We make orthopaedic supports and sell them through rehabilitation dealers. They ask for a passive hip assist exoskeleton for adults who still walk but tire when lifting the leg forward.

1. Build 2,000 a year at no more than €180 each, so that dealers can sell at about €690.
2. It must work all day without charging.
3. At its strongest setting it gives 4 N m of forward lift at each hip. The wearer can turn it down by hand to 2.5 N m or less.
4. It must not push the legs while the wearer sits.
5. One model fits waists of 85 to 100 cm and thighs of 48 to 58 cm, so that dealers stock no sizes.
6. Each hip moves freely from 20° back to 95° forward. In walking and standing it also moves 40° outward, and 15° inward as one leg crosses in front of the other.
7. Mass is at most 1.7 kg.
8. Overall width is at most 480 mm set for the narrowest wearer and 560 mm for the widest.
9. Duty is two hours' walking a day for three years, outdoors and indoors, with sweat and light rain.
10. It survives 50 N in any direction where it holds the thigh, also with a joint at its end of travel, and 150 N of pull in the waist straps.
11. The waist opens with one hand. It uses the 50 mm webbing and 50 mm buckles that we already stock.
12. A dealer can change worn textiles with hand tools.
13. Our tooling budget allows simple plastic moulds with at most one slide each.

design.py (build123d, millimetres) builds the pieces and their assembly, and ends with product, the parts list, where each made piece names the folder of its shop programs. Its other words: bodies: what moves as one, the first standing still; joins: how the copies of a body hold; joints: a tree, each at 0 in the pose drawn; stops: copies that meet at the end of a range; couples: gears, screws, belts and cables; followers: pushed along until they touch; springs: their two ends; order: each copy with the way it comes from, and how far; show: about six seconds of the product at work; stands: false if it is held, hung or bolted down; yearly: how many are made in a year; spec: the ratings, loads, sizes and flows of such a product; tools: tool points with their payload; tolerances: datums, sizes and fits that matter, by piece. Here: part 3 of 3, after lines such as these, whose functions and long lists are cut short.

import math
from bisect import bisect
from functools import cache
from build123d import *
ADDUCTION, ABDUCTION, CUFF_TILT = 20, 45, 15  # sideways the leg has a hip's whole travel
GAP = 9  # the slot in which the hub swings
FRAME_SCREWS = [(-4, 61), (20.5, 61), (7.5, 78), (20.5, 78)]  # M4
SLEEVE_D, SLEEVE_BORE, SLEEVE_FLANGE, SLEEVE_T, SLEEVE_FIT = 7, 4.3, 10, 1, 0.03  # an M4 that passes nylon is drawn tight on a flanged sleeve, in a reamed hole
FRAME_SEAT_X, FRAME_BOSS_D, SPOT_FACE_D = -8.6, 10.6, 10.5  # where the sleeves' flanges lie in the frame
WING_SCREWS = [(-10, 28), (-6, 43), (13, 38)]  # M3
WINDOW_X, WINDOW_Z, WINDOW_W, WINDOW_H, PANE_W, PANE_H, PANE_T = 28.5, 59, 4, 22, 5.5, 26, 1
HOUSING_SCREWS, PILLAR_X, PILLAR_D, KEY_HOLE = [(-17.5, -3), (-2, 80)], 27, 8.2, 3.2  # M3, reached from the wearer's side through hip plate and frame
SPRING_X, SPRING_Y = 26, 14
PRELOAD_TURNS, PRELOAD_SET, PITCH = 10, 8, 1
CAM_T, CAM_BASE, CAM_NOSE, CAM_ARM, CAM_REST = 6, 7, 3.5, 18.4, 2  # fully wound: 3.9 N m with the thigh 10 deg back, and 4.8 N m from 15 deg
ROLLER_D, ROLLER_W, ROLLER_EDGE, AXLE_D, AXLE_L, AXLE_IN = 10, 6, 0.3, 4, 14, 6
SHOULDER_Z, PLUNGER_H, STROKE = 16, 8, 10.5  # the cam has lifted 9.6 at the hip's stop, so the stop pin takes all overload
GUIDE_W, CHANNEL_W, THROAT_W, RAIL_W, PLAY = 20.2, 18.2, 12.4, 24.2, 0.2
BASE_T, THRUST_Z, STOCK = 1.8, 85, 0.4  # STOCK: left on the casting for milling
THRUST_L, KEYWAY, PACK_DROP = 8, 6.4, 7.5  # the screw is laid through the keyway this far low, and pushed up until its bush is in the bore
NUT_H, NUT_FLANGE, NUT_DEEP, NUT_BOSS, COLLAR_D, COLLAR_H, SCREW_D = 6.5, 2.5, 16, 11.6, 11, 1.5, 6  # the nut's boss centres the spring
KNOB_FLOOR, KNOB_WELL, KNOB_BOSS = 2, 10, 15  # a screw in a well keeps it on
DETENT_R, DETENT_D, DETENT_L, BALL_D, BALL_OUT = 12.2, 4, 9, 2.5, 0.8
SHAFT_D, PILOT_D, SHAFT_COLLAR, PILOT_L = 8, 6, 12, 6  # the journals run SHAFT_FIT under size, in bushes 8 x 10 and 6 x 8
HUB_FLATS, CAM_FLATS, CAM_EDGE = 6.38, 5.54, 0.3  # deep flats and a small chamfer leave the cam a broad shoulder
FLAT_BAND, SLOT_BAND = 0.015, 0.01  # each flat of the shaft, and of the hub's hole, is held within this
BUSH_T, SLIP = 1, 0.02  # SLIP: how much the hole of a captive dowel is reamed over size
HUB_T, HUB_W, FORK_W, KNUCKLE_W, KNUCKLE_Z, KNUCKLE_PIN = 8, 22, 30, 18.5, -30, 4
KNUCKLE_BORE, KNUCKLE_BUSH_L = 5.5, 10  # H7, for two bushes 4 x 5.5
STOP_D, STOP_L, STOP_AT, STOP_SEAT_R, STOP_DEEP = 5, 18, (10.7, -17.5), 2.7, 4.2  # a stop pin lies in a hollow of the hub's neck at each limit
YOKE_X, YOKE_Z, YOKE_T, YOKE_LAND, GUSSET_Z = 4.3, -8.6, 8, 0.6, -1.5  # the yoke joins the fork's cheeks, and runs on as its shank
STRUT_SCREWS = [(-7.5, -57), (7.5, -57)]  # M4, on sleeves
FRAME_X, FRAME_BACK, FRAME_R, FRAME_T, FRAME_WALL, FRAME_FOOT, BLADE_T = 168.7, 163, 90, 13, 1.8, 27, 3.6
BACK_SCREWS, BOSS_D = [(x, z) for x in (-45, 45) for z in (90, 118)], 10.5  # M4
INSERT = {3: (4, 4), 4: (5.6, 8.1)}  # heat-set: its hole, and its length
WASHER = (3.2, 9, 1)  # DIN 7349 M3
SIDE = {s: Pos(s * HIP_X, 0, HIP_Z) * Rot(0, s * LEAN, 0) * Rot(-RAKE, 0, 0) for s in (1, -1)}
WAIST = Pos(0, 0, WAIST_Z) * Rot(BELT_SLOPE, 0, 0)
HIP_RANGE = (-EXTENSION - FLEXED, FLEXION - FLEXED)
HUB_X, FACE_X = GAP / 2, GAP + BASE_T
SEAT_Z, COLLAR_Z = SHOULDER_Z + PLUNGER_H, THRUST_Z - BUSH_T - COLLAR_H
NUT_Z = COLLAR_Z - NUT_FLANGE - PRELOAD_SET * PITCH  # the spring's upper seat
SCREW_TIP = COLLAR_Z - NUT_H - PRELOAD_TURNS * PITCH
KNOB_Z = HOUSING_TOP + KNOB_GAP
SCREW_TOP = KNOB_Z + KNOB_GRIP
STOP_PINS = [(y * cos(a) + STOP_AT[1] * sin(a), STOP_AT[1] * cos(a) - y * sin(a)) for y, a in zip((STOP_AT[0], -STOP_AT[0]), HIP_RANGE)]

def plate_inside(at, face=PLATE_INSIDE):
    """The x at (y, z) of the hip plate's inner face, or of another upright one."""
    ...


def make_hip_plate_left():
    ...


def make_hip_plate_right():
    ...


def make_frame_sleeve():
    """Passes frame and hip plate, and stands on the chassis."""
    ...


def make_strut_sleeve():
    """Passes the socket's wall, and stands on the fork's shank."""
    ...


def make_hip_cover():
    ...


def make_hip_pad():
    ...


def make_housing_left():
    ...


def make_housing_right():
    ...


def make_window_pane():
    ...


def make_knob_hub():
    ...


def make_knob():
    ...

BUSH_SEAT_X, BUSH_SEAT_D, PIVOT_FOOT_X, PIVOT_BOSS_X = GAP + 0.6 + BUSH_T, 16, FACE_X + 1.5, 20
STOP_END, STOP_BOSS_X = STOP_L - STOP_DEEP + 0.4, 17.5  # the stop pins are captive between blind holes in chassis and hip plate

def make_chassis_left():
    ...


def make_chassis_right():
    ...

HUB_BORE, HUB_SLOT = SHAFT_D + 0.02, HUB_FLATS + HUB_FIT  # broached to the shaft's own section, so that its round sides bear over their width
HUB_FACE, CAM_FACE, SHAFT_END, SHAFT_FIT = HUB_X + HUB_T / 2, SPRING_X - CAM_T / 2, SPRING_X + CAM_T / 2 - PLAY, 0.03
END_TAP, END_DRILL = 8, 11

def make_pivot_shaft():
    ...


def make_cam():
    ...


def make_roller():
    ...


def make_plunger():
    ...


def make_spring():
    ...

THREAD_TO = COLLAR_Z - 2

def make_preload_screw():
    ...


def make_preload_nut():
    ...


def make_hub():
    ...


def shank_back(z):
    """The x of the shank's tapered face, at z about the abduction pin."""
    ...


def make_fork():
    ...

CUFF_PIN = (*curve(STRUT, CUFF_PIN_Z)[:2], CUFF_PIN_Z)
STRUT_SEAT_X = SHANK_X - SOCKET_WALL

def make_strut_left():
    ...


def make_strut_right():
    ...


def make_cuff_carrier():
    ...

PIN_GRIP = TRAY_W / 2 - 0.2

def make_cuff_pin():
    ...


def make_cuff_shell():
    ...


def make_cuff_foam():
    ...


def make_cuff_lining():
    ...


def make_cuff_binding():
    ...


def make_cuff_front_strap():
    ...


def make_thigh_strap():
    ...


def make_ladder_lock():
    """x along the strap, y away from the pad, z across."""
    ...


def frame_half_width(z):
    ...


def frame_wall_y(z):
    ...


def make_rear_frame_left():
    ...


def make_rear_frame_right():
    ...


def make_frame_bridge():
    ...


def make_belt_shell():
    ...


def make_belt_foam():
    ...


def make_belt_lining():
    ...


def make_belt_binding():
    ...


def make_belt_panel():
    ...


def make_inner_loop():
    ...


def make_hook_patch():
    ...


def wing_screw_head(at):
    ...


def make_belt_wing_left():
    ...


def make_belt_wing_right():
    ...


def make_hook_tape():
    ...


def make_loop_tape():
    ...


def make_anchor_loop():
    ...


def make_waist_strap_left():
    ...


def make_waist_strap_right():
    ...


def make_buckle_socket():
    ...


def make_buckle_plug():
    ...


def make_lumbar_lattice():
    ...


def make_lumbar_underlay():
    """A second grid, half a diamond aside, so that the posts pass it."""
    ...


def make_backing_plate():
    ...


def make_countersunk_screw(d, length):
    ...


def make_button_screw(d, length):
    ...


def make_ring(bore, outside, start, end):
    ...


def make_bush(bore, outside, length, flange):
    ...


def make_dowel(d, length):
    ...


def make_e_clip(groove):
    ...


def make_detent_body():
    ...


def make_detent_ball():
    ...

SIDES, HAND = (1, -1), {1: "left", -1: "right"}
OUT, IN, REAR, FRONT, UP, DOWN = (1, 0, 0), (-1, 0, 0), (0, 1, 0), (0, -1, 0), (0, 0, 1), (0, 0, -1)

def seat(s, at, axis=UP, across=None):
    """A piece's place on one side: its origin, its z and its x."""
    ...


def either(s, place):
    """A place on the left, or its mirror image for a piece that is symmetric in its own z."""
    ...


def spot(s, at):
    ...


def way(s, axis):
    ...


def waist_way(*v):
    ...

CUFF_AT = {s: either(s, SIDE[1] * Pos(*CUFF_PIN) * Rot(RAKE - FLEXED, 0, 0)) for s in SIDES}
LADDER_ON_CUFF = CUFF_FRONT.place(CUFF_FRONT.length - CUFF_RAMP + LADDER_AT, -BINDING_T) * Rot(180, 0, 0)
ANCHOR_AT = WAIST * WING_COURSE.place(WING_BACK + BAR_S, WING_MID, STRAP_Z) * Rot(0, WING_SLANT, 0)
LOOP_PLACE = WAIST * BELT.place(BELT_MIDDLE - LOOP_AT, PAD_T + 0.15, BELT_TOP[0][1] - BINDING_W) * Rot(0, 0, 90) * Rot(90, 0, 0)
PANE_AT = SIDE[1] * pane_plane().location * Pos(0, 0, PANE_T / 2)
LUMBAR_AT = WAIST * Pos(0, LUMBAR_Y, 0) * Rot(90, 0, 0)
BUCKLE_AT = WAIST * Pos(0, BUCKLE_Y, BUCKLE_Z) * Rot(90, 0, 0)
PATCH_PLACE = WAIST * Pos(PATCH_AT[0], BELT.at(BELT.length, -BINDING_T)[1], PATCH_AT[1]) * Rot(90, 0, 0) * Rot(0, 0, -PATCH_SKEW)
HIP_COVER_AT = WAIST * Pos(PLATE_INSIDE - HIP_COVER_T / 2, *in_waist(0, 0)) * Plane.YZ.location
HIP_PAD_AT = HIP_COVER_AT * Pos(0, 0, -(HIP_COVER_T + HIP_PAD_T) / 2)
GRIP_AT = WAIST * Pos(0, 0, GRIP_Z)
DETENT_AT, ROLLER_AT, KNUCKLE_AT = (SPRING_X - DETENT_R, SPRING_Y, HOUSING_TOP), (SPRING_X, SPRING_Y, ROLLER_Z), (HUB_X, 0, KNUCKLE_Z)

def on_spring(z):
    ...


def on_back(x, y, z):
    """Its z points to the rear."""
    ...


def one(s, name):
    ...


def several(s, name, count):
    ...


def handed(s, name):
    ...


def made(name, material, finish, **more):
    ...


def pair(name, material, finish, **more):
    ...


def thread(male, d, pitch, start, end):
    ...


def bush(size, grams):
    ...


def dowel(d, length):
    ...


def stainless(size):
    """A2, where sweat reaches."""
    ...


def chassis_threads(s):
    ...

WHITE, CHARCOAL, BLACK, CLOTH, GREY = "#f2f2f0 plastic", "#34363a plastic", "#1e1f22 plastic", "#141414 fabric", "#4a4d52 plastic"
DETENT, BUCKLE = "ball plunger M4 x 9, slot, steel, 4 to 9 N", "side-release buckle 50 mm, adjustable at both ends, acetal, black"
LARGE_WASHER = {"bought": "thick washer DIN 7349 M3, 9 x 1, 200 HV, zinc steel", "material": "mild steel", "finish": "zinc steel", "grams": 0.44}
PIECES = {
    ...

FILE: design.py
    **pair("Housing", "PC-ABS", WHITE), **made("Window pane", "PC", "clear"), **made("Knob", "ABS", CHARCOAL),
    **{k: v for name in ("Knob hub", "Frame sleeve", "Strut sleeve") for k, v in made(name, "aluminium 6061-T6", "aluminium").items()},
    **{k: v for s in SIDES for k, v in made(f"Chassis {HAND[s]}", "aluminium A380", "black paint", threads=chassis_threads(s)).items()},
    **made("Pivot shaft", "alloy steel 42CrMo4", "nickel", threads=[thread(False, 3, 0.5, (0, 0, SHAFT_END), (0, 0, SHAFT_END - END_TAP))]),
    **made("Cam", "case-hardening steel 16MnCr5", "blackened steel"), **made("Roller", "bearing steel 100Cr6", "ground steel"),
    **made("Plunger", "acetal (POM)", BLACK), **made("Spring", "spring steel", "#c8202c paint"),
    **made("Preload screw", "stainless steel 303", "stainless steel",
           threads=[thread(True, SCREW_D, PITCH, (0, 0, SCREW_TIP), (0, 0, THREAD_TO)), thread(False, 3, 0.5, (0, 0, SCREW_TIP), (0, 0, SCREW_TIP + END_TAP)),
                    thread(False, 3, 0.5, (0, 0, SCREW_TOP), (0, 0, SCREW_TOP - END_TAP))]),
    **made("Preload nut", "free-cutting steel 11SMnPb30", "blackened steel", threads=[thread(False, SCREW_D, PITCH, (0, 0, NUT_FLANGE - NUT_H), (0, 0, NUT_FLANGE))]),
    **made("Hub", "aluminium 7075-T6", "nickel"),
    **made("Fork", "aluminium 7075-T6", "nickel",
           threads=[thread(False, 4, 0.7, (YOKE_X, y, z - KNUCKLE_Z), (shank_back(z - KNUCKLE_Z), y, z - KNUCKLE_Z)) for y, z in STRUT_SCREWS]),
    **pair("Strut", "PA66+PA6I-GF50", "#f2f2f0 paint"), **made("Cuff carrier", "PA6", CHARCOAL), **made("Cuff pin", "stainless steel 304", "stainless steel"),
    **made("Cuff shell", "fabric", CLOTH), **made("Cuff foam", "foam", CLOTH), **made("Cuff lining", "fabric", CLOTH),
    **made("Cuff front strap", "fabric", "#262626 fabric"), **made("Thigh strap", "fabric", "#262626 fabric"),
    "Belt binding": {"bought": "binding tape 30 mm, nylon, by the metre", "material": "fabric", "finish": "#1c1c1e fabric", "grams": 14},
    "Cuff binding": {"bought": "binding tape 30 mm, nylon, by the metre", "material": "fabric", "finish": "#1c1c1e fabric", "grams": 7},
    "Buckle socket": {"bought": BUCKLE, "material": "pom", "finish": CHARCOAL, "grams": 17},
    "Buckle plug": {"bought": BUCKLE, "material": "pom", "finish": CHARCOAL, "grams": 12},
    "Ladder lock": {"bought": "ladder lock 50 mm, acetal, black", "material": "pom", "finish": BLACK, "grams": 5},
    "Pivot bush": bush("8 x 10 x 10, flange 15", 0.5), "Pilot bush": bush("6 x 8 x 6, flange 12", 0.3), "Thrust bush": bush("6 x 8 x 8, flange 12", 0.35),
    "Knuckle bush": bush("4 x 5.5 x 10, flange 8", 0.2),
    "Stop pin": dowel(STOP_D, STOP_L), "Roller axle": dowel(AXLE_D, AXLE_L), "Knuckle pin": dowel(KNUCKLE_PIN, FORK_W),
    "Detent body": {"bought": DETENT, "material": "mild steel", "finish": "blackened steel", "grams": 0.67,
                    "threads": [thread(True, DETENT_D, 0.7, (0, 0, -DETENT_L), (0, 0, 0))]},
    "Detent ball": {"bought": DETENT, "material": "hardened steel", "finish": "hardened steel", "grams": 0.064},
    "Cam washer": LARGE_WASHER, "Stop washer": LARGE_WASHER, "Pin clip": stainless("DIN6799 2.3"),
    # Every screw, and the ball plunger, is bought with a locking patch on its thread, which these names leave out
    "Cam screw": {"bought": "ISO7380 M3x6"}, "Stop screw": {"bought": "ISO7380 M3x6"}, "Housing screw": stainless("ISO10642 M3x25"), "Frame screw": stainless("ISO7380 M4x25"),
    "Wing screw": stainless("ISO10642 M3x8"), "Strut screw": stainless("ISO7380 M4x10"), "Back screw": stainless("ISO7380 M4x20"), "Knob screw": stainless("ISO7380 M3x8"),
    "Housing insert": {"bought": "INSERT M3x4"}, "Wing insert": {"bought": "INSERT M3x4"},
    "Back insert": {"bought": "knurled heat-set insert M4 x 8.1, brass, for a 5.6 hole", "material": "brass", "finish": "brass", "grams": 0.9,
                    "threads": [thread(False, 4, 0.7, (0, 0, 0), (0, 0, -INSERT[4][1]))]},
}
CUFF_PARTS = ("Cuff carrier", "Cuff pin", "Pin clip", "Cuff shell", "Cuff foam", "Cuff lining", "Cuff binding", "Cuff front strap", "Thigh strap", "Ladder lock")


def side_bodies(s):
    bodies = {"hub": [*(one(s, n) for n in ("Hub", "Pivot shaft", "Cam", "Cam washer", "Cam screw")), *several(s, "Knuckle bush", 2)],
              "leg": [handed(s, "Strut"), one(s, "Fork"), one(s, "Knuckle pin"), *several(s, "Strut sleeve", 2), *several(s, "Strut screw", 2)],
              "cuff": [one(s, n) for n in CUFF_PARTS], "plunger": [one(s, "Plunger"), one(s, "Roller axle")], "roller": [one(s, "Roller")],
              "knob": [one(s, n) for n in ("Knob", "Knob hub", "Knob screw", "Preload screw", "Stop washer", "Stop screw")], "nut": [one(s, "Preload nut")], "ball": [one(s, "Detent ball")]}
    return {f"{HAND[s]} {name}": copies for name, copies in bodies.items()}


def side_joints(s):
    def joint(name, kind, on, moves, at, axis, span=None, **more):
        return {"name": f"{HAND[s]} {name}", "type": kind, "on": on if on == "waist" else f"{HAND[s]} {on}", "moves": f"{HAND[s]} {moves}",
                "at": spot(s, at), "axis": way(s, axis), **({"range": list(span)} if span else {}), **more}

    turns = (-PRELOAD_SET, PRELOAD_TURNS - PRELOAD_SET)
    return [joint("hip", "hinge", "waist", "hub", (HUB_X, 0, 0), (-s, 0, 0), HIP_RANGE, holds_by="load"),
            joint("abduction", "hinge", "hub", "leg", KNUCKLE_AT, (0, -s, 0), (-ADDUCTION, ABDUCTION), holds_by="load", posed=True,
                  after={f"{HAND[s]} hip": 45}),  # a leg crosses in front of the other
            joint("cuff tilt", "hinge", "leg", "cuff", CUFF_PIN, (s, 0, 0), (-CUFF_TILT, CUFF_TILT), holds_by="load", posed=True),
            joint("preload", "hinge", "waist", "knob", on_spring(KNOB_Z), DOWN, [360 * t for t in turns], holds_by=[one(s, "Detent ball"), one(s, "Knob")]),
            joint("nut", "slide", "waist", "nut", on_spring(NUT_Z), DOWN, [PITCH * t for t in turns]),
            joint("plunger", "slide", "waist", "plunger", on_spring(SHOULDER_Z), UP, (0, STROKE)),
            joint("roller", "hinge", "plunger", "roller", ROLLER_AT, OUT),
            joint("detent", "slide", "waist", "ball", DETENT_AT, DOWN, (0, BALL_OUT))]


def side_stops(s):
    stops = [*(("hip", at, one(s, "Hub"), pin) for at, pin in zip(HIP_RANGE, several(s, "Stop pin", 2))),
             *(("abduction", at, one(s, "Fork"), one(s, "Hub")) for at in (-ADDUCTION, ABDUCTION)),
             *(("cuff tilt", at, one(s, "Cuff carrier"), handed(s, "Strut")) for at in (-CUFF_TILT, CUFF_TILT)),
             *(("plunger", at, one(s, "Plunger"), handed(s, "Chassis")) for at in (0, STROKE)),
             ("nut", -PITCH * PRELOAD_SET, one(s, "Preload nut"), one(s, "Preload screw")),
             ("nut", PITCH * (PRELOAD_TURNS - PRELOAD_SET), one(s, "Preload nut"), one(s, "Stop washer"))]
    return [{"joint": f"{HAND[s]} {joint}", "at": at, "between": [a, b]} for joint, at, a, b in stops]


def side_joins(s):
    chassis, plate, housing = (handed(s, n) for n in ("Chassis", "Hip plate", "Housing"))
    both = lambda a, b, how: [one(s, a), one(s, b), how]
    # The bushes are sold over size for an H7 bore, and drawn as fitted
    return [[one(s, "Pivot bush"), chassis, "press"], [one(s, "Pilot bush"), plate, "press"], *([c, one(s, "Hub"), "press"] for c in several(s, "Knuckle bush", 2)),
            *([c, housing, "press"] for c in several(s, "Housing insert", 2)), *([c, plate, "press"] for c in several(s, "Wing insert", 3)),
            both("Knob", "Knob hub", "overmould"), both("Roller axle", "Plunger", "press"), [one(s, "Window pane"), housing, "glue"], [one(s, "Hip cover"), plate, "glue"], both("Hip pad", "Hip cover", "glue"),
            [one(s, "Loop tape"), "Belt shell-1", "sew"], [one(s, "Hook tape"), handed(s, "Belt wing"), "glue"],
            both("Cuff foam", "Cuff shell", "glue"), both("Cuff lining", "Cuff foam", "glue"),  # laminated
            both("Cuff binding", "Cuff shell", "sew"), both("Cuff binding", "Cuff lining", "sew"),
            both("Cuff front strap", "Cuff shell", "sew"), both("Thigh strap", "Cuff shell", "sew"), both("Cuff carrier", "Cuff front strap", "sew"),
            # "sew" to a ladder lock or wing: the webbing is looped round its bar and sewn to itself
            # "tie": it is threaded round a bar and holds by friction, and hook and loop tape keeps its tail down
            both("Cuff front strap", "Ladder lock", "sew"), both("Thigh strap", "Ladder lock", "tie"),
            [one(s, "Inner loop"), "Belt lining-1", "sew"], [one(s, "Anchor loop"), handed(s, "Belt wing"), "sew"], [handed(s, "Waist strap"), one(s, "Anchor loop"), "sew"],
            [handed(s, "Waist strap"), "Buckle plug-1" if s > 0 else "Buckle socket-1", "tie"]]


def put(copies, direction=None, travel=0, **more):
    return {"put": [copies] if isinstance(copies, str) else copies, **({"from": direction, "travel": travel} if direction else {}), **more}


def side_groups(s):
    """The module with its leg, and the cuff, are built aside; screw, plunger, roller and cam go in greased.
    The nut stays backed off, and the spring slack, until the cover is on; so it is before the cover comes off."""
    out, inward, up, down, rear, front = (way(s, v) for v in (OUT, IN, UP, DOWN, REAR, FRONT))
    group = lambda name, *steps: {"group": f"{HAND[s]} {name}", "steps": list(steps)}
    whole, cuff = lambda name: f"@{HAND[s]} {name}", Plane(CUFF_AT[s])
    return [
        group("follower", put(one(s, "Plunger")), put(one(s, "Roller"), down, 20), put(one(s, "Roller axle"), out, 20)),
        group("spring pack", put(one(s, "Preload screw")), put(one(s, "Thrust bush"), up, 30), put(one(s, "Preload nut"), down, 20), put(one(s, "Stop washer"), down, 10),
              put(one(s, "Stop screw"), down, 15), put(one(s, "Spring"), down, 20)),
        group("cover", put(handed(s, "Housing")), put(several(s, "Housing insert", 2), inward, 25), put(one(s, "Window pane"), path=[rear, [30 * v for v in inward]])),
        group("knuckle", put(one(s, "Hub")), put(several(s, "Knuckle bush", 2)[0], rear, 15), put(several(s, "Knuckle bush", 2)[1], front, 15),
              put(one(s, "Fork"), down, 25), put(one(s, "Knuckle pin"), rear, 35)),
        group("thigh link", put(handed(s, "Strut")), put(whole("knuckle"), up, 45), put(several(s, "Strut sleeve", 2), inward, 15), put(several(s, "Strut screw", 2), inward, 20)),
        group("dial", put(one(s, "Knob hub")), put(one(s, "Knob"), up, 10)),
        group("side plate", put(handed(s, "Hip plate")), put(one(s, "Pilot bush"), out, 20), put(several(s, "Wing insert", 3), inward, 12)),
        group("module", put(handed(s, "Chassis")), put(one(s, "Pivot bush"), inward, 25),
              put([one(s, "Detent body"), one(s, "Detent ball")], path=[[22 * v for v in down], [30 * v for v in out]]),
              put(whole("spring pack"), path=[[PACK_DROP * v for v in down], [35 * v for v in out]]), put(whole("follower"), out, 35),
              put(one(s, "Cam"), path=[[5 * v for v in down], [20 * v for v in out]]), put(one(s, "Pivot shaft"), inward, 40), put(one(s, "Cam washer"), out, 15), put(one(s, "Cam screw"), out, 20),
              put(whole("cover"), out, 40), put(several(s, "Housing screw", 2), inward, 45), put(whole("dial"), up, 25), put(one(s, "Knob screw"), up, 30),
              put(whole("thigh link"), inward, 40), put(several(s, "Stop pin", 2), inward, 25), put(whole("side plate"), inward, 30)),
        group("thigh cuff", put(one(s, "Cuff shell")), put(one(s, "Cuff foam"), list(cuff.z_dir), 90), put(one(s, "Cuff lining"), list(cuff.z_dir), 90),
              put(one(s, "Cuff binding"), in_place="wound"), put(one(s, "Ladder lock"), list(-cuff.y_dir), 40), put(one(s, "Cuff front strap"), in_place="threaded"),
              put(one(s, "Thigh strap"), in_place="threaded"), put(one(s, "Cuff carrier"), list(-cuff.y_dir), 30)),
    ]


def side_steps(s):
    inward = way(s, IN)
    return [put(handed(s, "Rear frame"), waist_way(*UP), 60), put(f"@{HAND[s]} module", way(s, OUT), 40), put(several(s, "Frame sleeve", 4), inward, 25), put(several(s, "Frame screw", 4), inward, 30),
            put(handed(s, "Belt wing"), inward, 20), put(several(s, "Wing screw", 3), inward, 15), *(put(one(s, n), [-s, 0, 0], 15) for n in ("Hip cover", "Hip pad"))]


def cuff_steps(s):
    cuff = Plane(CUFF_AT[s])
    return [put(f"@{HAND[s]} thigh cuff", list(cuff.y_dir), 60), put(one(s, "Cuff pin"), list(cuff.x_dir), 60), put(one(s, "Pin clip"), list(-cuff.y_dir), 20)]


def stride(left, right, seconds=0.9):
    sway = (left - right) / 10
    return {"move": {"left hip": left, "right hip": right, "left abduction": sway, "right abduction": -sway, "left cuff tilt": left / 4, "right cuff tilt": right / 4}, "seconds": seconds}


BACK_SCREW_NAMES, BACK_INSERT_NAMES = ([f"Back {n}-{k + 1}" for k in range(len(BACK_SCREWS))] for n in ("screw", "insert"))
# No supply rail, motor or sensor: the wearer's thigh loads each spring, and the spring lifts it again.
product = {
    "name": "Passive hip assist exoskeleton",
    "yearly": 2000,
    "pieces": PIECES,
    "bodies": {"waist": ["Frame bridge-1"], **side_bodies(1), **side_bodies(-1)},
    "joins": [*side_joins(1), *side_joins(-1), ["Belt foam-1", "Belt shell-1", "glue"], ["Belt lining-1", "Belt foam-1", "glue"],
              ["Belt binding-1", "Belt shell-1", "sew"], ["Belt binding-1", "Belt lining-1", "sew"], ["Belt panel-1", "Belt binding-1", "sew"],
              ["Hook patch-1", "Belt binding-1", "sew"], ["Lumbar underlay-1", "Backing plate-1", "snap"], ["Lumbar underlay-1", "Lumbar lattice-1", "weld"],
              *([c, "Backing plate-1", "press"] for c in BACK_INSERT_NAMES)],
    "joints": side_joints(1) + side_joints(-1),
    "stops": side_stops(1) + side_stops(-1),
    "couples": [{"follows": f"{HAND[s]} nut", "drive": f"{HAND[s]} preload", "ratio": PITCH / 360, "left": True,
                 "between": [one(s, "Preload nut"), one(s, "Preload screw")]} for s in SIDES],
    "followers": [{"joint": f"{HAND[s]} {joint}", "between": [one(s, a), one(s, b)], "toward": -1}
                  for s in SIDES for joint, a, b in (("plunger", "Roller", "Cam"), ("detent", "Detent ball", "Knob"))],
    "springs": [{"copy": one(s, "Spring"), "from": [f"{HAND[s]} plunger", spot(s, on_spring(SEAT_Z))], "to": [f"{HAND[s]} nut", spot(s, on_spring(NUT_Z))]} for s in SIDES],
    "order": [*side_groups(1), *side_groups(-1),
              {"group": "belt", "steps": [put("Belt shell-1"), put("Belt foam-1", waist_way(*UP), 120), put("Belt lining-1", waist_way(*UP), 120), put("Belt binding-1", in_place="wound"),
                                          put(["Inner loop-1", "Inner loop-2"], waist_way(*FRONT), 30), put("Hook patch-1", waist_way(*DOWN), 60), put("Belt panel-1", waist_way(*REAR), 30),
                                          *(put([one(s, "Loop tape"), one(s, "Hook tape")], [s, 0, 0], 15) for s in SIDES)]},
              {"group": "lumbar pad", "steps": [put("Backing plate-1"), put(BACK_INSERT_NAMES, waist_way(*REAR), 12),
                                                put("Lumbar underlay-1", waist_way(*FRONT), 20), put("Lumbar lattice-1", waist_way(*FRONT), 25)]},
              {"group": "buckle", "steps": [put(["Buckle socket-1", "Buckle plug-1"])]},
              put("Frame bridge-1"), *side_steps(1), *side_steps(-1), put("@belt", waist_way(*UP), 150),
              put("@lumbar pad", path=[waist_way(0, -45, 0), waist_way(0, 0, 170)]), put(BACK_SCREW_NAMES, waist_way(*REAR), 25),
              put(["Anchor loop-1", "Anchor loop-2"], in_place="threaded"), put("@buckle", waist_way(*FRONT), 30),
              put([handed(s, "Waist strap") for s in SIDES], in_place="threaded"), *cuff_steps(1), *cuff_steps(-1)],
    "show": [{"move": {"left preload": 720, "right preload": 720}, "seconds": 1}, stride(24, -28), stride(-28, 24), stride(24, -28), stride(-28, 24), stride(0, 0, 0.5),
             {"move": {"left abduction": 30, "right abduction": 30}, "seconds": 0.8},
             {"move": {"left abduction": 3, "right abduction": 3, "left hip": 78, "right hip": 78}, "seconds": 1.2}],
    "stands": False,  # it is worn
    "tolerances": {"Pivot shaft": {"general": "ISO 2768-mK", "features": [{"at": [0, k * flats / 2, z], "place": FLAT_BAND}
                                                                          for flats, z in ((HUB_FLATS, HUB_X), (CAM_FLATS, SPRING_X)) for k in (1, -1)]},
                   "Hub": {"general": "ISO 2768-mK", "features": [{"at": [0, k * HUB_SLOT / 2, 0], "place": SLOT_BAND} for k in (1, -1)]}},
    "tools": [{"on": one(s, "Cuff carrier"), "at": spot(s, CUFF_PIN), "payload_kg": 0} for s in SIDES],
    "spec": {"grams": 1560,
             "size": [430, None, 550],
             "loads": [{"joint": f"{HAND[s]} hip", "newton_metres": 4} for s in SIDES]},
}

if __name__ == "__main__":
    hip_cover, hip_pad, hook_tape, loop_tape = make_hip_cover(), make_hip_pad(), make_hook_tape(), make_loop_tape()
    pane, knob, knob_hub, hub, fork = make_window_pane(), make_knob(), make_knob_hub(), make_hub(), make_fork()
    frame_sleeve, strut_sleeve = make_frame_sleeve(), make_strut_sleeve()
    shaft, cam, roller, plunger, spring = make_pivot_shaft(), make_cam(), make_roller(), make_plunger(), make_spring()
    screw, nut, carrier, cuff_pin, ladder = make_preload_screw(), make_preload_nut(), make_cuff_carrier(), make_cuff_pin(), make_ladder_lock()
    shell, foam, lining, tape = make_cuff_shell(), make_cuff_foam(), make_cuff_lining(), make_cuff_binding()
    front_strap, thigh_strap, anchor, loop = make_cuff_front_strap(), make_thigh_strap(), make_anchor_loop(), make_inner_loop()
    pivot_bush, pilot_bush, thrust_bush = (make_bush(d, d + 2 * BUSH_T, *size) for d, *size in ((SHAFT_D, 10, 15), (PILOT_D, PILOT_L, 12), (SCREW_D, THRUST_L, 12)))
    knuckle_bush = make_bush(KNUCKLE_PIN, KNUCKLE_BORE, KNUCKLE_BUSH_L, 8)
    stop_pin, axle, knuckle_pin = make_dowel(STOP_D, STOP_L), make_dowel(AXLE_D, AXLE_L), make_dowel(KNUCKLE_PIN, FORK_W)
    detent, ball, pin_clip, washer = make_detent_body(), make_detent_ball(), make_e_clip(2.3), make_ring(*WASHER[:2], 0, WASHER[2])
    m3x6, knob_screw, m4x10, m4x20, m4x25 = (make_button_screw(*size) for size in ((3, 6), (3, 8), (4, 10), (4, 20), (4, 25)))
    m3_insert, m4_insert = (make_ring(d, hole, -length, 0) for d, (hole, length) in INSERT.items())
    m3x8, m3x25 = (make_countersunk_screw(*size) for size in ((3, 8), (3, 25)))
    cam_top = SPRING_X + CAM_T / 2
    assembly = Compound(children=[
        WAIST * make_frame_bridge(),  # Frame bridge-1
        WAIST * make_rear_frame_left(),  # Rear frame left-1
        WAIST * make_rear_frame_right(),  # Rear frame right-1
        SIDE[1] * make_hip_plate_left(),  # Hip plate left-1
        SIDE[-1] * make_hip_plate_right(),  # Hip plate right-1
        WAIST * make_belt_wing_left(),  # Belt wing left-1
        WAIST * make_belt_wing_right(),  # Belt wing right-1
        *[either(s, HIP_COVER_AT) * hip_cover for s in SIDES],  # Hip cover
        *[either(s, HIP_PAD_AT) * hip_pad for s in SIDES],  # Hip pad
        LUMBAR_AT * make_backing_plate(),  # Backing plate-1
        LUMBAR_AT * make_lumbar_underlay(),  # Lumbar underlay-1
        LUMBAR_AT * make_lumbar_lattice(),  # Lumbar lattice-1
        WAIST * make_belt_shell(),  # Belt shell-1
        WAIST * make_belt_foam(),  # Belt foam-1
        WAIST * make_belt_lining(),  # Belt lining-1
        WAIST * make_belt_binding(),  # Belt binding-1
        WAIST * make_belt_panel(),  # Belt panel-1
        *[either(s, GRIP_AT) * loop_tape for s in SIDES],  # Loop tape
        *[either(s, GRIP_AT) * hook_tape for s in SIDES],  # Hook tape
        *[either(s, LOOP_PLACE) * loop for s in SIDES],  # Inner loop
        PATCH_PLACE * make_hook_patch(),  # Hook patch-1
        *[either(s, ANCHOR_AT) * anchor for s in SIDES],  # Anchor loop
        WAIST * make_waist_strap_left(),  # Waist strap left-1
        WAIST * make_waist_strap_right(),  # Waist strap right-1
        BUCKLE_AT * make_buckle_socket(),  # Buckle socket-1
        BUCKLE_AT * make_buckle_plug(),  # Buckle plug-1
        SIDE[1] * make_chassis_left(),  # Chassis left-1
        SIDE[-1] * make_chassis_right(),  # Chassis right-1
        SIDE[1] * make_housing_left(),  # Housing left-1
        SIDE[-1] * make_housing_right(),  # Housing right-1
        *[either(s, PANE_AT) * Pos(0, 0, -PANE_T / 2) * pane for s in SIDES],  # Window pane
        *[seat(s, on_spring(KNOB_Z)) * knob for s in SIDES],  # Knob
        *[seat(s, on_spring(KNOB_Z)) * knob_hub for s in SIDES],  # Knob hub
        *[seat(s, on_spring(SCREW_TOP + KNOB_FLOOR)) * knob_screw for s in SIDES],  # Knob screw
        *[seat(s, on_spring(0)) * screw for s in SIDES],  # Preload screw
        *[seat(s, on_spring(NUT_Z)) * nut for s in SIDES],  # Preload nut
        *[seat(s, on_spring(SCREW_TIP), DOWN) * washer for s in SIDES],  # Stop washer
        *[seat(s, on_spring(SCREW_TIP - WASHER[2]), DOWN) * m3x6 for s in SIDES],  # Stop screw
        *[seat(s, on_spring(THRUST_Z), DOWN) * thrust_bush for s in SIDES],  # Thrust bush
        *[seat(s, on_spring(SEAT_Z)) * spring for s in SIDES],  # Spring
        *[seat(s, DETENT_AT) * detent for s in SIDES],  # Detent body
        *[seat(s, DETENT_AT) * ball for s in SIDES],  # Detent ball
        *[seat(s, ROLLER_AT) * plunger for s in SIDES],  # Plunger
        *[seat(s, ROLLER_AT, OUT) * roller for s in SIDES],  # Roller
        *[seat(s, ROLLER_AT, OUT) * Pos(0, 0, -AXLE_IN) * axle for s in SIDES],  # Roller axle
        *[seat(s, (0, 0, 0), OUT, UP) * shaft for s in SIDES],  # Pivot shaft
        *[seat(s, (SPRING_X, 0, 0), (s, 0, 0)) * cam for s in SIDES],  # Cam
        *[seat(s, (cam_top, 0, 0), OUT) * washer for s in SIDES],  # Cam washer
        *[seat(s, (cam_top + WASHER[2], 0, 0), OUT) * m3x6 for s in SIDES],  # Cam screw
        *[seat(s, (BUSH_SEAT_X, 0, 0), IN) * pivot_bush for s in SIDES],  # Pivot bush
        *[seat(s, (0.3 - BUSH_T, 0, 0), OUT) * pilot_bush for s in SIDES],  # Pilot bush
        *[seat(s, (STOP_END - PLAY, *p), IN) * stop_pin for s in SIDES for p in STOP_PINS],  # Stop pin
        *[seat(s, (HUB_X, 0, 0)) * hub for s in SIDES],  # Hub
        *[seat(s, (HUB_X, k * KNUCKLE_W / 2, KNUCKLE_Z), (0, k, 0)) * knuckle_bush for s in SIDES for k in (1, -1)],  # Knuckle bush
        *[seat(s, KNUCKLE_AT) * fork for s in SIDES],  # Fork
        *[seat(s, (HUB_X, -FORK_W / 2, KNUCKLE_Z), REAR) * knuckle_pin for s in SIDES],  # Knuckle pin
        SIDE[1] * make_strut_left(),  # Strut left-1
        SIDE[-1] * make_strut_right(),  # Strut right-1
        *[CUFF_AT[s] * Rot(0, 90 - 90 * s, 0) * carrier for s in SIDES],  # Cuff carrier
        *[CUFF_AT[s] * Rot(0, 90, 0) * cuff_pin for s in SIDES],  # Cuff pin
        *[CUFF_AT[s] * Plane((-PIN_GRIP, 0, 0), x_dir=REAR, z_dir=IN).location * pin_clip for s in SIDES],  # Pin clip
        *[CUFF_AT[s] * shell for s in SIDES],  # Cuff shell
        *[CUFF_AT[s] * foam for s in SIDES],  # Cuff foam
        *[CUFF_AT[s] * lining for s in SIDES],  # Cuff lining
        *[CUFF_AT[s] * tape for s in SIDES],  # Cuff binding
        *[CUFF_AT[s] * front_strap for s in SIDES],  # Cuff front strap
        *[CUFF_AT[s] * thigh_strap for s in SIDES],  # Thigh strap
        *[CUFF_AT[s] * LADDER_ON_CUFF * ladder for s in SIDES],  # Ladder lock
        *[seat(s, (GAP + 0.1, *p), IN) * m3x25 for s in SIDES for p in HOUSING_SCREWS],  # Housing screw
        *[seat(s, (PILLAR_X, *p), IN) * m3_insert for s in SIDES for p in HOUSING_SCREWS],  # Housing insert
        *[seat(s, (FRAME_SEAT_X, *p), IN) * frame_sleeve for s in SIDES for p in FRAME_SCREWS],  # Frame sleeve
        *[seat(s, (FRAME_SEAT_X - SLEEVE_T, *p), IN) * m4x25 for s in SIDES for p in FRAME_SCREWS],  # Frame screw
        *[seat(s, (wing_screw_head(p), *p), IN) * m3x8 for s in SIDES for p in WING_SCREWS],  # Wing screw
        *[seat(s, (plate_inside(p) + 0.15, *p), IN) * m3_insert for s in SIDES for p in WING_SCREWS],  # Wing insert
        *[seat(s, (STRUT_SEAT_X, *p), IN) * strut_sleeve for s in SIDES for p in STRUT_SCREWS],  # Strut sleeve
        *[seat(s, (STRUT_SEAT_X - SLEEVE_T, *p), IN) * m4x10 for s in SIDES for p in STRUT_SCREWS],  # Strut screw
        *[on_back(x, FRAME_BACK + frame_half_width(z), z) * m4x20 for x, z in BACK_SCREWS],  # Back screw
        *[on_back(x, frame_wall_y(z) - 0.05, z) * m4_insert for x, z in BACK_SCREWS],  # Back insert
    ])
